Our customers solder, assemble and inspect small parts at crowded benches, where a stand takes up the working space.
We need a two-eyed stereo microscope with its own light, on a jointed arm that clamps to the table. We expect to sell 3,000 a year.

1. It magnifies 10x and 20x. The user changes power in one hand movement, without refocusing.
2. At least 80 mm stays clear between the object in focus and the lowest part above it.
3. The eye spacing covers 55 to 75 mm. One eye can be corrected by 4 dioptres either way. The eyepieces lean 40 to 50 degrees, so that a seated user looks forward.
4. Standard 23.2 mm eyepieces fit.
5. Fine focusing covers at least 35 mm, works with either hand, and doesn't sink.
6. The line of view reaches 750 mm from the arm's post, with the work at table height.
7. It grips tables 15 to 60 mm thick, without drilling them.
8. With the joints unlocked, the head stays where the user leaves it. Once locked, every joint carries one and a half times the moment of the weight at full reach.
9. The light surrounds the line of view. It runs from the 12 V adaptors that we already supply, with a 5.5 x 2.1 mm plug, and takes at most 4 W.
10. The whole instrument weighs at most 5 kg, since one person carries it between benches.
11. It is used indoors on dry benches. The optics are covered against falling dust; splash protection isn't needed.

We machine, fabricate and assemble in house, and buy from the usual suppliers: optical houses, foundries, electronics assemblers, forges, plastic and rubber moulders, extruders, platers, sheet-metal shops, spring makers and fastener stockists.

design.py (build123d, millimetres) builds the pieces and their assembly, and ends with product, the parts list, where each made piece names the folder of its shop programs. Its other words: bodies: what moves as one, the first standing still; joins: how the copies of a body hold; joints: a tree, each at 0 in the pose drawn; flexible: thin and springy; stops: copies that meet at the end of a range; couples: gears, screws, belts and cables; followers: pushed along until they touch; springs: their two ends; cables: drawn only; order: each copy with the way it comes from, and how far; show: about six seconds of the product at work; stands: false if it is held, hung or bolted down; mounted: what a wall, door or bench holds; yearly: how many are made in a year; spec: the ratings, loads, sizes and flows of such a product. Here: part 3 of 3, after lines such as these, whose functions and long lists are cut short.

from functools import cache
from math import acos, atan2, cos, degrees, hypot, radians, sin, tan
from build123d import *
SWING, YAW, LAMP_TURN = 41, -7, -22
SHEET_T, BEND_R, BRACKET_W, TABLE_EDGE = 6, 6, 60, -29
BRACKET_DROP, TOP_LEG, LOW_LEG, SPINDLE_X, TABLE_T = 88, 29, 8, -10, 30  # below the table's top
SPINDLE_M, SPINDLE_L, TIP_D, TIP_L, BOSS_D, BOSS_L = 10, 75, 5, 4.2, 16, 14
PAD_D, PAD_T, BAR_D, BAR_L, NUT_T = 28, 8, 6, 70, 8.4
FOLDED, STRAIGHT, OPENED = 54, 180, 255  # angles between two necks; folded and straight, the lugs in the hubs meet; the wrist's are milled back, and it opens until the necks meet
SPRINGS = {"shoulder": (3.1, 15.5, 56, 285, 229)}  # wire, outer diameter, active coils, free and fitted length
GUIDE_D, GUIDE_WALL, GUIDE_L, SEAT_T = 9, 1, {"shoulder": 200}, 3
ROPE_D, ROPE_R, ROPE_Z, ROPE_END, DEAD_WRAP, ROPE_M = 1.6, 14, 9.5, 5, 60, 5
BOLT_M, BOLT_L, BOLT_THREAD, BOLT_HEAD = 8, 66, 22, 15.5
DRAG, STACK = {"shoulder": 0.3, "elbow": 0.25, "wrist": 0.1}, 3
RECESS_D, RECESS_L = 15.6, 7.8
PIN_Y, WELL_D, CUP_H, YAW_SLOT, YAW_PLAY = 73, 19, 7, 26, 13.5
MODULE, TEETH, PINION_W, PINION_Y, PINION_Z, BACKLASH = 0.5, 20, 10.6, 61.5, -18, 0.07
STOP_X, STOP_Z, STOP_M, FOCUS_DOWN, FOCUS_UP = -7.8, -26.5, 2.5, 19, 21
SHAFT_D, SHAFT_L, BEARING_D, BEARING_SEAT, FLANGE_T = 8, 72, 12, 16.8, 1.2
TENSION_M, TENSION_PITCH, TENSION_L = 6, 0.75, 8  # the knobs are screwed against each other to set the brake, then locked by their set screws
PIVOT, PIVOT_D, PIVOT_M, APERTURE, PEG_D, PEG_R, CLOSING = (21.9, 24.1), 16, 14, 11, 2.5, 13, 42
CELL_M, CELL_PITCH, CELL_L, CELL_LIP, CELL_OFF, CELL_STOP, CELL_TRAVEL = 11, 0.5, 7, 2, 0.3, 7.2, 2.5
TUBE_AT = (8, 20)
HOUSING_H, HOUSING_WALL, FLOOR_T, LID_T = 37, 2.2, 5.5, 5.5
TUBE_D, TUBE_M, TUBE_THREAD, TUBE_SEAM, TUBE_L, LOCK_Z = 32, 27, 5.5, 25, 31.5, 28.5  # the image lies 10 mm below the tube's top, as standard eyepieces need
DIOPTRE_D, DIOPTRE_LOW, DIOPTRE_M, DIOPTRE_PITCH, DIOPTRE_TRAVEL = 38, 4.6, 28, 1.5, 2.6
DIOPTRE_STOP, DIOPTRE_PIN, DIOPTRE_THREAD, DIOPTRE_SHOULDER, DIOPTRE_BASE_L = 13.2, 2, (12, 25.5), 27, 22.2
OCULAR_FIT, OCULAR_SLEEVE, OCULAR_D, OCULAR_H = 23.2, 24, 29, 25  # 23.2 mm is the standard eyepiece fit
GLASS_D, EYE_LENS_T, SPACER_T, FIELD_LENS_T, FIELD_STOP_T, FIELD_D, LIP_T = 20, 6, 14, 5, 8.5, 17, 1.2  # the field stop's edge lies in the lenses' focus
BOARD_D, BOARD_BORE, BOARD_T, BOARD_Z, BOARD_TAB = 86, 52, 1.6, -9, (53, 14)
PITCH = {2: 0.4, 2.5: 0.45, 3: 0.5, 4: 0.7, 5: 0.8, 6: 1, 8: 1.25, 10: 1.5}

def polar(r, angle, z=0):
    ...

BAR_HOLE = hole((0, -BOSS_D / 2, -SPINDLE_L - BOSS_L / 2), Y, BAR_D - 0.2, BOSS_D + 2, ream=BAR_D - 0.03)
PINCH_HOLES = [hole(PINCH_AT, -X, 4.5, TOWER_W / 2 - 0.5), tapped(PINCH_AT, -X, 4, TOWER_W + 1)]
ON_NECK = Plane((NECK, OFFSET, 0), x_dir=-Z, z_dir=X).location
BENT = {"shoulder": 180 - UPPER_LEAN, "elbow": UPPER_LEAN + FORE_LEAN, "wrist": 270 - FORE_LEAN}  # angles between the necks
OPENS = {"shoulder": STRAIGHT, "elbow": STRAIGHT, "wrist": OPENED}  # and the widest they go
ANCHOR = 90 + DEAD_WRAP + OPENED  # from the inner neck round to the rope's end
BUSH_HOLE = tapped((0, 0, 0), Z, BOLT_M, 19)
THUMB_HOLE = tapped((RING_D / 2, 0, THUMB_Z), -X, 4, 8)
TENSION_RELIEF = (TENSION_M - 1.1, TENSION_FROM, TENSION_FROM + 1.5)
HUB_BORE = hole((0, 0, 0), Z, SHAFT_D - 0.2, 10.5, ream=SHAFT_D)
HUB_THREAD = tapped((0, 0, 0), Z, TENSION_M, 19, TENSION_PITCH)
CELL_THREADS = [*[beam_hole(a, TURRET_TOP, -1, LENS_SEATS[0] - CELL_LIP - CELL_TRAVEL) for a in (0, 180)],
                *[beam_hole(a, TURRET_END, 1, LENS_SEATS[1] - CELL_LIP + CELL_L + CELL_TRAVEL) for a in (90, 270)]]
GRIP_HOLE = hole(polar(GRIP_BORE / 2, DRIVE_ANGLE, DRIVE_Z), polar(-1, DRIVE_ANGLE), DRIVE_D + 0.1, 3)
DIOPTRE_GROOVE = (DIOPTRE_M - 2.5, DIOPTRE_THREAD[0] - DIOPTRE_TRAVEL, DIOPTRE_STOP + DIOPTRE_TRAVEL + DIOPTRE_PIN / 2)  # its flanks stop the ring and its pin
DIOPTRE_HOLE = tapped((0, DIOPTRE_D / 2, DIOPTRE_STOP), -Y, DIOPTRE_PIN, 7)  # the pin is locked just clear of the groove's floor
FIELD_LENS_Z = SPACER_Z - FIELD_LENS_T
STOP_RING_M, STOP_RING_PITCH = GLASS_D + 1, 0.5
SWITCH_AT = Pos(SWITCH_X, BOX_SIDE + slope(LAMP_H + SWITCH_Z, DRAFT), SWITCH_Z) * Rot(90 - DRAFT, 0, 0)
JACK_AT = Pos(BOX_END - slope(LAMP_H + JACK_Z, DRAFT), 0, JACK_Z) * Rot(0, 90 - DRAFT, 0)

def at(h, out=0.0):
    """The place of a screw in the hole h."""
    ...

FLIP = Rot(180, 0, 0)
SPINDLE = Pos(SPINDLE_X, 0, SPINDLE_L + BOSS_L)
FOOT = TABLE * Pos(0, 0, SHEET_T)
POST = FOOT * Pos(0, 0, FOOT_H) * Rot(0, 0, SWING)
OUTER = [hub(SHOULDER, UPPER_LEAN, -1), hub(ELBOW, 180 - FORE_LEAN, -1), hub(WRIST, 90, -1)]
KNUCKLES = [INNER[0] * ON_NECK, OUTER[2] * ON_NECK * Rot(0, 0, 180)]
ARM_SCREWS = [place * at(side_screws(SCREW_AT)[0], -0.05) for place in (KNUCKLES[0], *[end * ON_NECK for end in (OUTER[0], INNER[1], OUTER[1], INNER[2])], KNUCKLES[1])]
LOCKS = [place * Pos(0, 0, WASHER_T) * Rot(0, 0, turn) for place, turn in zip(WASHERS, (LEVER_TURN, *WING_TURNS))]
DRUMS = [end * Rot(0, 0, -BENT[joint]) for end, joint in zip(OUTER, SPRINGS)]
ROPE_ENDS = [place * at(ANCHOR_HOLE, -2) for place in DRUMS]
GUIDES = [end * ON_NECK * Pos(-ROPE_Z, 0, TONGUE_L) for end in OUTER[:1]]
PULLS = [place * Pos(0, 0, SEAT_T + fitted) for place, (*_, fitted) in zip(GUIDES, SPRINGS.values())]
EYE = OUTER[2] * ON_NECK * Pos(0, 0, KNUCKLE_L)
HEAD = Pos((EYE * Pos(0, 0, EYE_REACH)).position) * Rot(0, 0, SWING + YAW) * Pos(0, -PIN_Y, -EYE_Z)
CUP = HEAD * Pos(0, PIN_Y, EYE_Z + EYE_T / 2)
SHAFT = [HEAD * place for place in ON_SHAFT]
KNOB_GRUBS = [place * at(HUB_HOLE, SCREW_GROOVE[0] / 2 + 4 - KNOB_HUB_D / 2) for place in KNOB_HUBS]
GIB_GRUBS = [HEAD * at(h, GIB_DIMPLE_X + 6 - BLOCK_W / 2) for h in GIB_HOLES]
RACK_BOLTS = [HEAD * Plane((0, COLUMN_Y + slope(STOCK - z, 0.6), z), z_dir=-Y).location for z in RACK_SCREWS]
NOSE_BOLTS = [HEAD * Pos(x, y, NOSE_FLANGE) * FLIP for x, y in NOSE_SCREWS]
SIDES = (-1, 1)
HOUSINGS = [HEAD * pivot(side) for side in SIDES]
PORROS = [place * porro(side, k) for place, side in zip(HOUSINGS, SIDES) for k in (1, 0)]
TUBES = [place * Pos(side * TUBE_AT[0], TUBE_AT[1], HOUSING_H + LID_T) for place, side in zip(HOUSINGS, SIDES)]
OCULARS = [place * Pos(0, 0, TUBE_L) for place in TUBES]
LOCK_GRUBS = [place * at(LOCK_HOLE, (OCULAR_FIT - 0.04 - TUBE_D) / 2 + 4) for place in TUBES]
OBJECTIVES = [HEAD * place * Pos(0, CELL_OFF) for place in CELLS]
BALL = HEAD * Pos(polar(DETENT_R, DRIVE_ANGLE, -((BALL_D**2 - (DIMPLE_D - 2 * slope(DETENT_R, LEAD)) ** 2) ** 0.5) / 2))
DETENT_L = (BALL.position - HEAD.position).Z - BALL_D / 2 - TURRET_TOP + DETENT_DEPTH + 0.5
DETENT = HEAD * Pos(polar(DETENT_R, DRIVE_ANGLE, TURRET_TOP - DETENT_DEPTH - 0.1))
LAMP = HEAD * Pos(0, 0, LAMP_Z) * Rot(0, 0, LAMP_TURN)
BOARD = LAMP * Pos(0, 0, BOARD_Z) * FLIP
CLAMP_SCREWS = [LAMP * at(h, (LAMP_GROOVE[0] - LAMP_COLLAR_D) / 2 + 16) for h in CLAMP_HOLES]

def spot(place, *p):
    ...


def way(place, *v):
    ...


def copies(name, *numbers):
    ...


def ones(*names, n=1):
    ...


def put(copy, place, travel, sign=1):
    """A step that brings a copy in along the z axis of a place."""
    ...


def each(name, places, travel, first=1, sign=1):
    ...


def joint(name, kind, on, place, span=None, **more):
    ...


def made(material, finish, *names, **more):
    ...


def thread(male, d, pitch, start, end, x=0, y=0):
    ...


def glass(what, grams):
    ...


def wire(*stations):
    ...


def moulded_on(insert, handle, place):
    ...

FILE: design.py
def rope(k, inner, outer):
    """The wire rope of joint k, from its ball round the drum and through the guide to its stud."""
    on_drum = lambda place, angle: [spot(place, *polar(ROPE_R, angle, ROPE_Z)), way(place, *polar(1, angle - 90))]
    wrap = [[outer, *on_drum(OUTER[k], angle)] for angle in range(int(ANCHOR - BENT[outer]) - 40, 100, -40)]
    run = [[outer, *on_drum(OUTER[k], 87)], [outer, spot(GUIDES[k], 0, (GUIDE_D - ROPE_D) / 2 - GUIDE_WALL, 0), way(GUIDES[k])], [f"{outer} pull", spot(PULLS[k], 0, 0, -40), way(PULLS[k])]]
    return {"d": ROPE_D, "finish": "zinc steel", "through": [[inner, *on_drum(DRUMS[k], ANCHOR)], *wrap, *run]}


def link(k, name, end, tube):
    """Steps that put the drum, the guide and the tube on the outer end of joint k."""
    place = GUIDES[k]
    return [{"group": f"{name} drum", "steps": [{"put": [f"Rope drum-{k + 1}"]}, put(f"Rope ball-{k + 1}", ROPE_ENDS[k], 8)]},
            {"group": f"{name} link", "steps": [{"put": [end]}, put(f"@{name} drum", OUTER[k], 45, -1), put(f"Spring seat-{2 * k + 1}", place, 10), put(f"{name.title()} guide-1", place, 10),
                                                 put(f"Rope stud-{k + 1}", place, 60), put(tube, place, 320), put(f"Arm screw-{2 * k + 2}", ARM_SCREWS[2 * k + 1], 12)]}]

def arm_joint(k, outer):
    """Steps that close joint k over its friction ring, bolt it and set its drag."""
    place, lock = OUTER[k], LOCKS[k]
    return [put(f"Friction ring-{k + 1}", place, 30), put(outer, place, 70), put(f"Cap ring-{k + 1}", place, 10), put(f"Pivot bolt-{k + 1}", place, 75),
            put(f"Thrust washer-{k + 1}", lock, 25), *each("Cup spring", [lock] * STACK, 25, STACK * k + 1), put(f"Drag nut-{k + 1}", lock, 25),
            *moulded_on(*((f"Wing bush-{k}", f"Wing knob-{k}") if k else ones("Lever bush", "Lever")), lock)]


def balance(k, name):
    """Steps that load the spring of joint k through the tube's open end, and close the tube."""
    # the joint is set straight, and a fixture presses the spring while its nut is run on
    place = GUIDES[k]
    return [put(f"{name.title()} spring-1", place, 300), put(f"Spring seat-{2 * k + 2}", place, 75), put(f"Rope nut-{k + 1}", place, 75),
            put(f"Joint end-{k + 3}", place, 25), put(f"Arm screw-{2 * k + 3}", ARM_SCREWS[2 * k + 2], 12)]


def eyepiece(n):
    place = OCULARS[n - 1]
    inside = [put(copy, place, 55, -1) for copy in ones("Eye lens", "Lens spacer", "Field lens", "Field stop", n=n)]
    return [{"group": f"eyepiece{n}", "steps": [{"put": [f"Eyepiece barrel-{n}"]}, *inside]}, put(f"@eyepiece{n}", place, 30), put(f"Eyepiece screw-{n}", LOCK_GRUBS[n - 1], 8), put(f"Eyecup-{n}", place, 15)]


def bolt_parts(n):
    return [*ones("Cap ring", "Pivot bolt", "Thrust washer", "Drag nut", n=n), *copies("Cup spring", *range(STACK * (n - 1) + 1, STACK * n + 1))]


def eye_side(n, hand):
    return [f"{hand} housing-1", f"{hand} lid-1", f"Pivot bush-{n}", f"Pivot wave washer-{n}", f"{hand} shelf-1",
            *[c for name in ("Porro prism", "Shelf washer", "Shelf screw") for c in copies(name, 2 * n - 1, 2 * n)], *copies("Lid screw", 3 * n - 2, 3 * n - 1, 3 * n)]


def housing_steps(n, hand):
    place = HOUSINGS[n - 1]
    return [put(f"Stop peg-{n}", place, 10), {"group": f"pivot{n}", "steps": [{"put": [f"Pivot bush-{n}"]}, put(f"Pivot wave washer-{n}", place, 15)]},
            {"put": [f"@pivot{n}"], "path": [way(place, 0, 0, -12), (0, 0, -40)]}, put(f"{hand} housing-1", place, 10),
            {"group": f"prisms{n}", "steps": [{"put": [f"{hand} shelf-1"]}, *each("Porro prism", PORROS[2 * n - 2:2 * n], 10, 2 * n - 1)]}, put(f"@prisms{n}", place, 45),
            *each("Shelf washer", [place] * 2, 30, 2 * n - 1), *each("Shelf screw", [place] * 2, 40, 2 * n - 1),
            put(f"{hand} lid-1", place, 10), *each("Lid screw", [place] * 3, 12, 3 * n - 2)]


TUBE_MALE = thread(True, TUBE_M, 1, -TUBE_THREAD, -1.5)
THREADS = {
    "Pivot bolt": [thread(True, BOLT_M, PITCH[BOLT_M], -BOLT_L, BOLT_THREAD - BOLT_L)],
    **{name: [thread(False, BOLT_M, PITCH[BOLT_M], RECESS_L, BUSH_HOLE["tap_depth"])] for name in ("Lever bush", "Wing bush")},
    "Pinion shaft": [thread(True, TENSION_M, TENSION_PITCH, side * TENSION_RELIEF[2], side * SHAFT_L / 2) for side in SIDES],
    "Knob hub": [thread(False, TENSION_M, TENSION_PITCH, HUB_BORE["depth"], HUB_THREAD["tap_depth"])],
    "Turret": [{"male": False, "d": CELL_M, "pitch": CELL_PITCH, "from": tuple(start), "to": tuple(start + along * depth)} for start, along, depth in CELL_THREADS],
    "Objective cell": [thread(True, CELL_M, CELL_PITCH, -CELL_LIP, CELL_L - CELL_LIP)],
    "Pivot bush": [thread(True, PIVOT_M, 1, 1.5, FLOOR_T - 0.2)],
    **{f"{hand} housing": [thread(False, PIVOT_M, 1, 0, FLOOR_T)] for hand in ("Left", "Right")},
    **{f"{hand} lid": [thread(False, TUBE_M, 1, 0, LID_T, side * TUBE_AT[0], TUBE_AT[1])] for hand, side in zip(("Left", "Right"), SIDES)},
    "Eye tube": [TUBE_MALE],
    "Dioptre base": [TUBE_MALE, thread(True, DIOPTRE_M, DIOPTRE_PITCH, DIOPTRE_GROOVE[2], DIOPTRE_BASE_L)],
    "Dioptre ring": [thread(False, DIOPTRE_M, DIOPTRE_PITCH, *DIOPTRE_THREAD)],
    "Eyepiece barrel": [thread(False, STOP_RING_M, STOP_RING_PITCH, -OCULAR_SLEEVE, FIELD_LENS_Z + 1)],
    "Field stop": [thread(True, STOP_RING_M, STOP_RING_PITCH, 0, FIELD_STOP_T)],
}
BRIGHT = ("Foot screw", "Yaw screw", "Lid screw")
OCULAR_PARTS = ("Eyepiece barrel", "Eye lens", "Lens spacer", "Field lens", "Field stop", "Eyepiece screw", "Eyecup")
WHITE, STEEL, TURNED = "white paint", "free-cutting steel 11SMnPb30", "aluminium 6061-T6"
UP, BACK = HEAD, HEAD * Rot(-90, 0, 0)
FOCUS_RATIO = radians(MODULE * TEETH / 2)
CLAMP_TURN = [360 * travel / PITCH[SPINDLE_M] for travel in (NUT_T + PAD_T + TABLE_T - BRACKET_DROP, TABLE_T + PAD_T + SPINDLE_L - BRACKET_DROP - SHEET_T)]
ROPE_RATIO = radians(ROPE_R)
TURRET_TURN, DIOPTRE_TURN = [0, 90], [side * 360 * DIOPTRE_TRAVEL / DIOPTRE_PITCH for side in SIDES]
SWITCH, JACK = LAMP * SWITCH_AT, LAMP * JACK_AT
WIRE_PADS = [(BOARD_TAB[0] - 4, y) for y in (-2.25, 2.25)]

product = {
    "name": "Stereo microscope on an articulated arm",
    "yearly": 3000,
    "pieces": {
        **made("structural steel S355", WHITE, "Clamp bracket"),
        **made("aluminium A380", WHITE, "Foot", "Knuckle", "Joint end", "Wrist end", "Focus body", "Carriage"),
        **made("aluminium A380", WHITE, "Head body", "Left housing", "Right housing", "Left lid", "Right lid", inside="black paint"),
        **made("aluminium 6063-T6", WHITE, "Upper tube", "Forearm tube"),
        **made(STEEL, "zinc steel", "Spindle", "Tommy bar", "Clamp pad"),
        **made("steel DC01", "zinc steel", "Spring seat"),
        **made(STEEL, "chrome", "Spigot", "Eye spigot", "Yaw cup", "Pinion shaft", "Knob hub"),
        **made(STEEL, "blackened steel", "Cap ring", "Lever bush", "Wing bush", "Rope drum"),
        **made("cold-heading steel C10C", "blackened steel", "Pivot bolt"),
        **made("spring steel", "spring steel", "Shoulder spring", "Detent spring"),
        **made("bakelite", "black plastic", "Friction ring"),
        **made("PA6-GF30", "black plastic", "Lever", "Wing knob"),
        **made("ABS", "black plastic", "Focus knob"),
        **made("ABS", "white plastic", "Lamp shell", "Lamp cover"),
        **made("brass C360", "brass", "Gib", "Rack", "Bearing sleeve", "Pivot bush"),
        **made("brass C260", "brass", "Shoulder guide"),
        **made("PTFE", "white plastic", "Slip ring"),
        **made("steel DC01", "blackened steel", "Head plate", "Thrust washer"),
        **made(TURNED, "black anodised", "Nose", "Turret", "Grip sleeve", "Eye tube", "Dioptre base", "Dioptre ring", "Eyepiece barrel", "Lens spacer", "Field stop", "Lamp collar"),
        **made(TURNED, "black anodised", "Objective cell", "Left shelf", "Right shelf"),
        **made("rubber EPDM", "black rubber", "Grip band", "Eyecup"),
        **made("FR4", "white plastic", "LED board"),
        **{name: {"bought": what, **({"finish": "zinc steel"} if name in BRIGHT else {})} for name, what in {
            "Spindle nut": "ISO4032 M10", "Pad washer": "ISO7089 M3", "Pad screw": "ISO7045 M3x6", "Foot washer": "ISO7089 M5", "Foot screw": "ISO4762 M5x16", "Pinch screw": "ISO4762 M4x25",
            "Rope nut": "ISO7040 M5", "Drag nut": "ISO4035 M8", "Yaw screw": "ISO7380 M5x20", "Gib screw": "ISO4026 M2.5x6", "Stop screw": "ISO4026 M2.5x12",
            "Rack screw": "ISO7045 M3x16", "Knob screw": "ISO4026 M3x4", "Nose screw": "ISO4762 M2.5x18", "Detent ball": "BALL 4", "Drive pin": "ISO2338 3x10",
            "Shelf washer": "ISO7089 M2", "Shelf screw": "ISO7045 M2x10", "Dioptre O-ring": "ORING 30x1",
            "Stop peg": "ISO2338 2.5x6", "Lid screw": "ISO7045 M2x10", "Dioptre stop": "ISO4026 M2x6", "Eyepiece screw": "ISO4026 M2x4", "Collar screw": "ISO7045 M2.5x6",
            "Board screw": "TAPPING 2.2x6.5", "Cover screw": "TAPPING 2.2x6.5", "Rocker switch": "SWITCH rocker", "DC socket": "JACK 5.5x2.1", "Socket nut": "ISO4035 M8x1"}.items()},
        "Arm screw": {"bought": "countersunk screw with cross recess M2.5x10", "finish": "zinc steel", "material": "steel", "grams": 0.4, "threads": [thread(True, 2.5, PITCH[2.5], -1.55, -10)]},
        "Rope ball": {"bought": f"ball end 5 mm, swaged on {ROPE_D} mm wire rope 7x19", "finish": "zinc steel", "material": "steel", "grams": 0.5},
        "Rope stud": {"bought": f"swage stud M5x25 on {ROPE_D} mm wire rope 7x19, breaking load 2.1 kN", "finish": "zinc steel", "material": "steel", "grams": 7, "threads": [thread(True, ROPE_M, PITCH[ROPE_M], -10, 15)]},
        **{name: {"bought": f"oiled sintered bronze thrust washer {size}", "finish": "bronze", "material": "sintered bronze", "grams": grams} for name, size, grams in (("Pad shim", "5 x 12 x 1", 0.6), ("Yaw shim", "8 x 18 x 1", 1.4))},
        "Head thumbscrew": {"bought": "knurled thumb screw M4x16", "finish": "chrome", "material": "steel", "grams": 6, "threads": [thread(True, 4, PITCH[4], 0, -16)]},
        "Lamp thumbscrew": {"bought": "knurled thumb screw M3x16", "finish": "chrome", "material": "steel", "grams": 2.5, "threads": [thread(True, 3, PITCH[3], 0, -16)]},
        **{name: {"bought": what, "finish": "spring steel", "material": "spring steel", "grams": grams, "flexible": True} for name, what, grams in (
            ("Disc spring", "disc spring DIN 2093 C16, 16 x 8.2 x 0.4, free height 0.9", 0.5),
            ("Cup spring", "disc spring 15 x 8.2 x 0.8, free height 1.2, 980 N at 0.9", 0.8),
            ("Pivot wave washer", "wave washer 16.3 x 20 x 0.25, free height 1.3", 0.2))},
        "Objective 1x": glass("achromatic doublet lens 8 mm, f 78, in pairs matched to 0.1%", 0.6), "Objective 2x": glass("achromatic doublet lens 8 mm, f 70, in pairs matched to 0.1%", 0.6),
        "Eye lens": glass("achromatic doublet lens 20 mm, f 33", 6), "Field lens": glass("plano-convex lens 20 mm, f 45", 4),
        "Deflecting prism": glass("half-penta prism 10 x 14, mirrored back", 3), "Porro prism": glass("Porro prism 14 x 29 with round ends", 7),
        "DC plug": {"bought": "DC plug 5.5 x 2.1 on the lead of a 12 V 6 W mains adaptor", "finish": "black plastic", "material": "PVC", "grams": 5},
    },
    "bodies": {
        "frame": ones("Clamp bracket", "Foot"),
        "clamp": ones("Spindle", "Tommy bar", "Pad shim", "Clamp pad", "Pad washer", "Pad screw"),  # the pad swivels on the tip, and stands still once it meets the table
        "swivel": ones("Spigot", "Knuckle", "Joint end", "Arm screw", "Friction ring", "Rope drum", "Rope ball"),
        "shoulder": [*copies("Joint end", 2, 3), *copies("Arm screw", 2, 3), "Friction ring-2", *ones("Upper tube", "Spring seat", "Shoulder guide", "Shoulder spring"), *bolt_parts(1)],
        "elbow": ["Joint end-4", "Forearm tube-1", "Wrist end-1", *copies("Arm screw", 4, 5), "Friction ring-3", *bolt_parts(2)],
        "wrist": ["Wrist end-2", "Knuckle-2", "Arm screw-6", "Eye spigot-1", *bolt_parts(3)],
        **{f"{name} pull": [f"Spring seat-{2 * n}", *ones("Rope stud", "Rope nut", n=n)] for n, name in enumerate(SPRINGS, 1)},
        "shoulder lock": ones("Lever bush", "Lever"), "elbow lock": ones("Wing bush", "Wing knob"), "wrist lock": ones("Wing bush", "Wing knob", n=2),
        "yaw": [*ones("Focus body", "Yaw shim", "Yaw cup", "Yaw screw", "Gib", "Stop screw"), *copies("Cup spring", 10, 11), *copies("Gib screw", 1, 2), *copies("Bearing sleeve", 1, 2), *copies("Disc spring", 1, 2)],
        "knobs": ["Pinion shaft-1", *[c for n in (1, 2) for c in ones("Knob hub", "Knob screw", "Focus knob", n=n)]],
        "focus": [*ones("Carriage", "Rack", "Head thumbscrew"), *copies("Rack screw", 1, 2)],
        "head": [*ones("Head body", "Head plate", "Nose", "Slip ring"), *copies("Deflecting prism", 1, 2), *copies("Stop peg", 1, 2), *copies("Nose screw", 1, 2, 3)],
        "lamp": [*ones("Lamp shell", "Lamp collar", "LED board", "Rocker switch", "DC socket", "Socket nut", "DC plug", "Lamp cover"), *copies("Cover screw", 1, 2),
                 *[c for name in ("Collar screw", "Lamp thumbscrew", "Board screw") for c in copies(name, 1, 2, 3)]],
        "turret": [*ones("Turret", "Detent spring", "Grip sleeve", "Drive pin", "Grip band"), *copies("Objective cell", 1, 2, 3, 4), *copies("Objective 1x", 1, 2), *copies("Objective 2x", 1, 2)],
        "detent": ["Detent ball-1"],
        "left eye": [*eye_side(1, "Left"), *ones("Dioptre base", "Dioptre O-ring")],
        "right eye": [*eye_side(2, "Right"), "Eye tube-1", *ones(*OCULAR_PARTS, n=2)],
        "dioptre": ones("Dioptre ring", "Dioptre stop", *OCULAR_PARTS),
    },
    "joins": [
        ["Spindle nut-1", "Clamp bracket-1", "weld"], ["Lever-1", "Lever bush-1", "overmould"], ["Rocker switch-1", "Lamp shell-1", "snap"],
        *[[*pair, "press"] for pair in (ones("Tommy bar", "Spindle"), ones("Spigot", "Knuckle"), ("Eye spigot-1", "Knuckle-2"), *zip(copies("Pivot bolt", 1, 2, 3), ("Joint end-2", "Joint end-4", "Wrist end-2")))],  # all knurled
        *[[*pair, "press"] for pair in (ones("Grip band", "Grip sleeve"), *[ones("Eyecup", "Eyepiece barrel", n=n) for n in (1, 2)])],  # the rubber is stretched on
        ["DC plug-1", "DC socket-1", "press"],  # plugged in by hand, and held by the socket's contact spring
        *[[end, into, "glue"] for into, ends in (("Knuckle-1", ["Joint end-1"]), ("Upper tube-1", copies("Joint end", 2, 3)), ("Forearm tube-1", ["Joint end-4", "Wrist end-1"]), ("Knuckle-2", ["Wrist end-2"])) for end in ends],
        *[[*pair, "glue"] for pair in (ones("Stop screw", "Focus body"), ones("Dioptre stop", "Dioptre ring"), *[ones("Drag nut", "Pivot bolt", n=n) for n in (1, 2, 3)], *[(cell, "Turret-1") for cell in copies("Objective cell", 1, 2, 3, 4)],
                                       *[(screw, "Focus body-1") for screw in copies("Gib screw", 1, 2)],
                                       ones("Dioptre base", "Left lid"), ones("Eye tube", "Right lid"), ones("Pivot bush", "Left housing"), ("Pivot bush-2", "Right housing-1"))],  # thread lock
        ["Drive pin-1", "Turret-1", "glue"], ["Shoulder guide-1", "Spring seat-1", "glue"],
        *[[f"Porro prism-{n}", f"{hand} shelf-1", "glue"] for n, hand in enumerate(("Left", "Left", "Right", "Right"), 1)],
        *[join for n in (1, 2) for join in (
            [f"Wing knob-{n}", f"Wing bush-{n}", "overmould"], [f"Focus knob-{n}", f"Knob hub-{n}", "overmould"], [f"Bearing sleeve-{n}", "Focus body-1", "glue"], [f"Stop peg-{n}", "Head body-1", "glue"],
            [f"Deflecting prism-{n}", "Head plate-1", "glue"], [f"Objective 1x-{n}", f"Objective cell-{2 * n - 1}", "glue"], [f"Objective 2x-{n}", f"Objective cell-{2 * n}", "glue"],
            [f"Porro prism-{2 * n}", f"Porro prism-{2 * n - 1}", "glue"])],
    ],
    "joints": [
        joint("clamp", "screw", "frame", SPINDLE, CLAMP_TURN, pitch=PITCH[SPINDLE_M]),
        joint("swivel", "hinge", "frame", POST, lifts_off=True, holds_by=["Foot-1", "Spigot-1"]),
        joint("shoulder", "hinge", "swivel", OUTER[0], [FOLDED - BENT["shoulder"], OPENS["shoulder"] - BENT["shoulder"]], holds_by=["Friction ring-1", "Joint end-2"], after={"elbow": 100, "wrist": -90}),
        joint("elbow", "hinge", "shoulder", OUTER[1], [FOLDED - BENT["elbow"], OPENS["elbow"] - BENT["elbow"]], holds_by=["Friction ring-2", "Joint end-4"]),
        joint("wrist", "hinge", "elbow", OUTER[2], [FOLDED - BENT["wrist"], OPENED - BENT["wrist"]], holds_by=["Friction ring-3", "Wrist end-2"], after={"elbow": 45}),
        *[joint(f"{name} pull", "slide", name, place, [ROPE_RATIO * (end - BENT[name]) for end in (FOLDED, OPENS[name])]) for name, place in zip(SPRINGS, PULLS)],
        *[joint(f"{name} lock", "screw", name, place, [0, 9 * 360], pitch=PITCH[BOLT_M], comes_out=True) for name, place in zip(BENT, LOCKS)],
        joint("yaw", "hinge", "wrist", CUP, [-YAW_PLAY - YAW, YAW_PLAY - YAW], holds_by=["Cup spring-11", "Eye spigot-1"]),
        joint("knobs", "hinge", "yaw", SHAFT[0], [-FOCUS_DOWN / FOCUS_RATIO, FOCUS_UP / FOCUS_RATIO], holds_by=["Disc spring-1", "Knob hub-1"]),
        joint("focus", "slide", "yaw", HEAD, [-FOCUS_DOWN, FOCUS_UP]),
        joint("head", "hinge", "focus", HEAD, holds_by=["Head thumbscrew-1", "Nose-1"]),
        joint("lamp", "hinge", "focus", HEAD, [-38, 22.5], holds_by=["Lamp thumbscrew-1", "Nose-1"]),  # it is clamped on the nose, and is slackened and held back while the head is turned
        joint("turret", "hinge", "head", HEAD, TURRET_TURN, holds_by=["Detent ball-1", "Head plate-1"]),
        joint("detent", "slide", "turret", BALL, [-0.6, 0]),
        joint("left eye", "hinge", "head", HOUSINGS[0] * FLIP, [0, CLOSING], holds_by=["Pivot wave washer-1", "Head body-1"]),
        joint("right eye", "hinge", "head", HOUSINGS[1], [0, CLOSING], holds_by=["Pivot wave washer-2", "Head body-1"]),
        joint("dioptre", "screw", "left eye", TUBES[0], DIOPTRE_TURN, pitch=DIOPTRE_PITCH, holds_by=["Dioptre O-ring-1", "Dioptre ring-1"]),
    ],
    "stops": [
        *[{"joint": "clamp", "at": end, "between": pair} for end, pair in zip(CLAMP_TURN, (ones("Pad shim", "Spindle nut"), ones("Spindle", "Clamp bracket")))],
        *[{"joint": "dioptre", "at": end, "between": ones(name, "Dioptre base")} for end, name in zip(DIOPTRE_TURN, ("Dioptre ring", "Dioptre stop"))],
        *[{"joint": "focus", "at": end, "between": ["Carriage-1", "Stop screw-1"]} for end in (-FOCUS_DOWN, FOCUS_UP)],
        *[{"joint": "turret", "at": end, "between": ["Drive pin-1", "Nose-1"]} for end in TURRET_TURN],
        *[{"joint": name, "at": end - BENT[name], "between": pair}
          for name, pair in zip(BENT, (copies("Joint end", 2, 1), copies("Joint end", 4, 3), copies("Wrist end", 2, 1))) for end in (FOLDED, OPENS[name])],
        *[{"joint": f"{hand.lower()} eye", "at": end, "between": [f"{hand} housing-1", f"Stop peg-{n}"]} for n, hand in ((1, "Left"), (2, "Right")) for end in (0, CLOSING)],
    ],
    "couples": [{"follows": "focus", "drive": "knobs", "ratio": FOCUS_RATIO, "between": ["Rack-1", "Pinion shaft-1"]},
                *[{"follows": f"{name} pull", "drive": name, "ratio": ROPE_RATIO, "cable": True} for name in SPRINGS]],
    "followers": [{"joint": "detent", "between": ["Detent ball-1", "Head plate-1"], "toward": 1}],
    "springs": [
        *[{"copy": f"{name.title()} spring-1", "from": [name, spot(guide, 0, 0, SEAT_T)], "to": [f"{name} pull", spot(pull)]} for name, guide, pull in zip(SPRINGS, GUIDES, PULLS)],
        {"copy": "Detent spring-1", "from": ["turret", spot(DETENT)], "to": ["detent", spot(DETENT, 0, 0, DETENT_L)]},
    ],

    "cables": [
        rope(0, "swivel", "shoulder"),
        {"d": 3, "finish": "black rubber", "through": [["lamp", spot(JACK, 0, 0, 25), way(JACK)], ["lamp", spot(JACK, 0, -12, 70), way(JACK, 0, -0.3, 1)]]},
        wire((JACK, (0, -2, -13), (0, 0, -1)), (SWITCH, (3.5, 0, -17.1), (0, 0, 1))),
        wire((SWITCH, (-3.5, 0, -17.1), (0, 0, -1)), (BOARD, (*WIRE_PADS[1], BOARD_T), (0, 0, -1))),
        wire((JACK, (0, 2, -13), (0, 0, -1)), (BOARD, (*WIRE_PADS[0], BOARD_T), (0, 0, -1))),
    ],
    "order": [
        {"put": ["Clamp bracket-1"]}, {"put": ["Spindle nut-1"], "path": [(0, 0, 5), (50, 0, 0)]}, put("Spindle-1", SPINDLE, 70, -1), put("Tommy bar-1", SPINDLE * at(BAR_HOLE), 60),
        *[{"put": [copy], "path": [(0, 0, 10), (60, 0, 0)]} for copy in ones("Pad shim", "Clamp pad", "Pad washer")], put("Pad screw-1", SPINDLE, 60),
        put("Foot-1", FOOT, 20), *each("Foot washer", [FOOT] * 4, 50), *each("Foot screw", [FOOT] * 4, 60), put("Pinch screw-1", at(PINCH_HOLES[1]), 35),
        {"group": "post", "steps": [{"put": ["Knuckle-1"]}, put("Spigot-1", KNUCKLES[0], 20), put("Joint end-1", KNUCKLES[0], 20, -1), put("Arm screw-1", ARM_SCREWS[0], 12)]}, put("@post", POST, 50),
        *link(0, "shoulder", "Joint end-2", "Upper tube-1"), *arm_joint(0, "@shoulder link"), *balance(0, "shoulder"),
        {"group": "forearm", "steps": [{"put": ["Joint end-4"]}, put("Forearm tube-1", OUTER[1] * ON_NECK, 25), put("Arm screw-4", ARM_SCREWS[3], 12),
                                       put("Wrist end-1", OUTER[1] * ON_NECK, 25), put("Arm screw-5", ARM_SCREWS[4], 12)]},
        *arm_joint(1, "@forearm"),
        {"group": "bracket", "steps": [{"put": ["Knuckle-2"]}, put("Eye spigot-1", EYE, 20), put("Wrist end-2", EYE, 20, -1), put("Arm screw-6", ARM_SCREWS[5], 12)]},
        *arm_joint(2, "@bracket"),
        {"group": "block", "steps": [
            {"put": ["Focus body-1"]}, put("Gib-1", UP, 65),
            {"group": "slide", "steps": [{"put": ["Carriage-1"]}, put("Rack-1", BACK, 10), *each("Rack screw", RACK_BOLTS, 20)]}, put("@slide", UP, 65),
            *each("Gib screw", GIB_GRUBS, 10), put("Stop screw-1", BACK, 40), put("Pinion shaft-1", SHAFT[1], 65), *each("Bearing sleeve", SHAFT, 40),
            *each("Disc spring", SHAFT, 25), *[s for n, place in enumerate(SHAFT, 1) for s in moulded_on(f"Knob hub-{n}", f"Focus knob-{n}", place)], *each("Knob screw", KNOB_GRUBS, 8), put("Yaw shim-1", UP, 20)]},
        put("@block", EYE, 30), put("Cup spring-11", UP, 15), put("Cup spring-10", UP, 15), put("Yaw cup-1", UP, 20), put("Yaw screw-1", UP, 30),
        {"group": "head", "steps": [
            {"put": ["Head body-1"]}, *housing_steps(1, "Left"), *housing_steps(2, "Right"),
            {"group": "plate", "steps": [{"put": ["Head plate-1"]}, *each("Deflecting prism", [UP] * 2, 10)]}, put("@plate", UP, 35, -1),
            {"group": "nose", "steps": [
                {"put": ["Nose-1"]},
                *[{"group": f"cell{k}", "steps": [{"put": [f"Objective cell-{k + 1}"]}, put(f"Objective {k % 2 + 1}x-{k // 2 + 1}", place, 8)]} for k, place in enumerate(OBJECTIVES)],
                {"group": "lenses", "steps": [{"put": ["Turret-1"]}, *[put(f"@cell{k}", place, 20, (-1) ** k) for k, place in enumerate(OBJECTIVES)]]},
                put("Slip ring-1", UP, 25), put("@lenses", UP, 75), put("Grip sleeve-1", UP, 55, -1), put("Drive pin-1", HEAD * at(GRIP_HOLE), 15), put("Grip band-1", UP, 55, -1), put("Detent spring-1", UP, 20), put("Detent ball-1", UP, 10)]},
            put("@nose", UP, 10, -1), *each("Nose screw", NOSE_BOLTS, 65),
            *[put(copy, TUBES[0], 25) for copy in ones("Dioptre base", "Dioptre O-ring", "Dioptre ring")], put("Dioptre stop-1", TUBES[0] * at(DIOPTRE_HOLE), 10), put("Eye tube-1", TUBES[1], 10), *eyepiece(1), *eyepiece(2)]},
        put("@head", UP, 85), put("Head thumbscrew-1", HEAD * at(THUMB_HOLE), 12),
        {"group": "lamp", "steps": [
            {"put": ["Lamp shell-1"]}, put("Lamp collar-1", UP, 10), *each("Collar screw", [UP] * 3, 30, 1, -1), put("LED board-1", BOARD, 20), *each("Board screw", [BOARD] * 3, 25),
            put("DC socket-1", JACK, 20), {"put": ["Socket nut-1"], "path": [way(JACK, 0, 0, -12), (0, 0, -25)]}, put("Rocker switch-1", SWITCH, 25), put("Lamp cover-1", BOARD, 10), *each("Cover screw", [BOARD] * 2, 10)]},
        put("@lamp", UP, 35, -1), *each("Lamp thumbscrew", CLAMP_SCREWS, 13), put("DC plug-1", JACK, 15),
    ],
    "show": [
        {"move": {f"{name} lock": 45 for name in BENT}, "seconds": 0.4}, {"move": {"shoulder": 8, "elbow": 14, "wrist": -22, "swivel": -20}, "seconds": 1},
        {"move": {"shoulder": 0, "elbow": 0, "wrist": 0, "swivel": 0}, "seconds": 1}, {"move": {f"{name} lock": 0 for name in BENT}, "seconds": 0.4}, {"light": True, "seconds": 0.5},
        {"move": {"left eye": 22, "right eye": 22}, "seconds": 0.8}, {"move": {"knobs": 180}, "seconds": 0.8}, {"move": {"knobs": -120}, "seconds": 1}, {"move": {"turret": 90}, "seconds": 0.8},
    ],
    "stands": False, "mounted": ["Clamp bracket-1"],
    "spec": {"volts": 12, "watts": 2.7, "work": [{"drive": "knobs", "by": "finger", "out": "focus", "travel": FOCUS_DOWN + FOCUS_UP, "newtons": 15}], "loads": [{"joint": "shoulder", "newton_metres": 23.3}]},
}
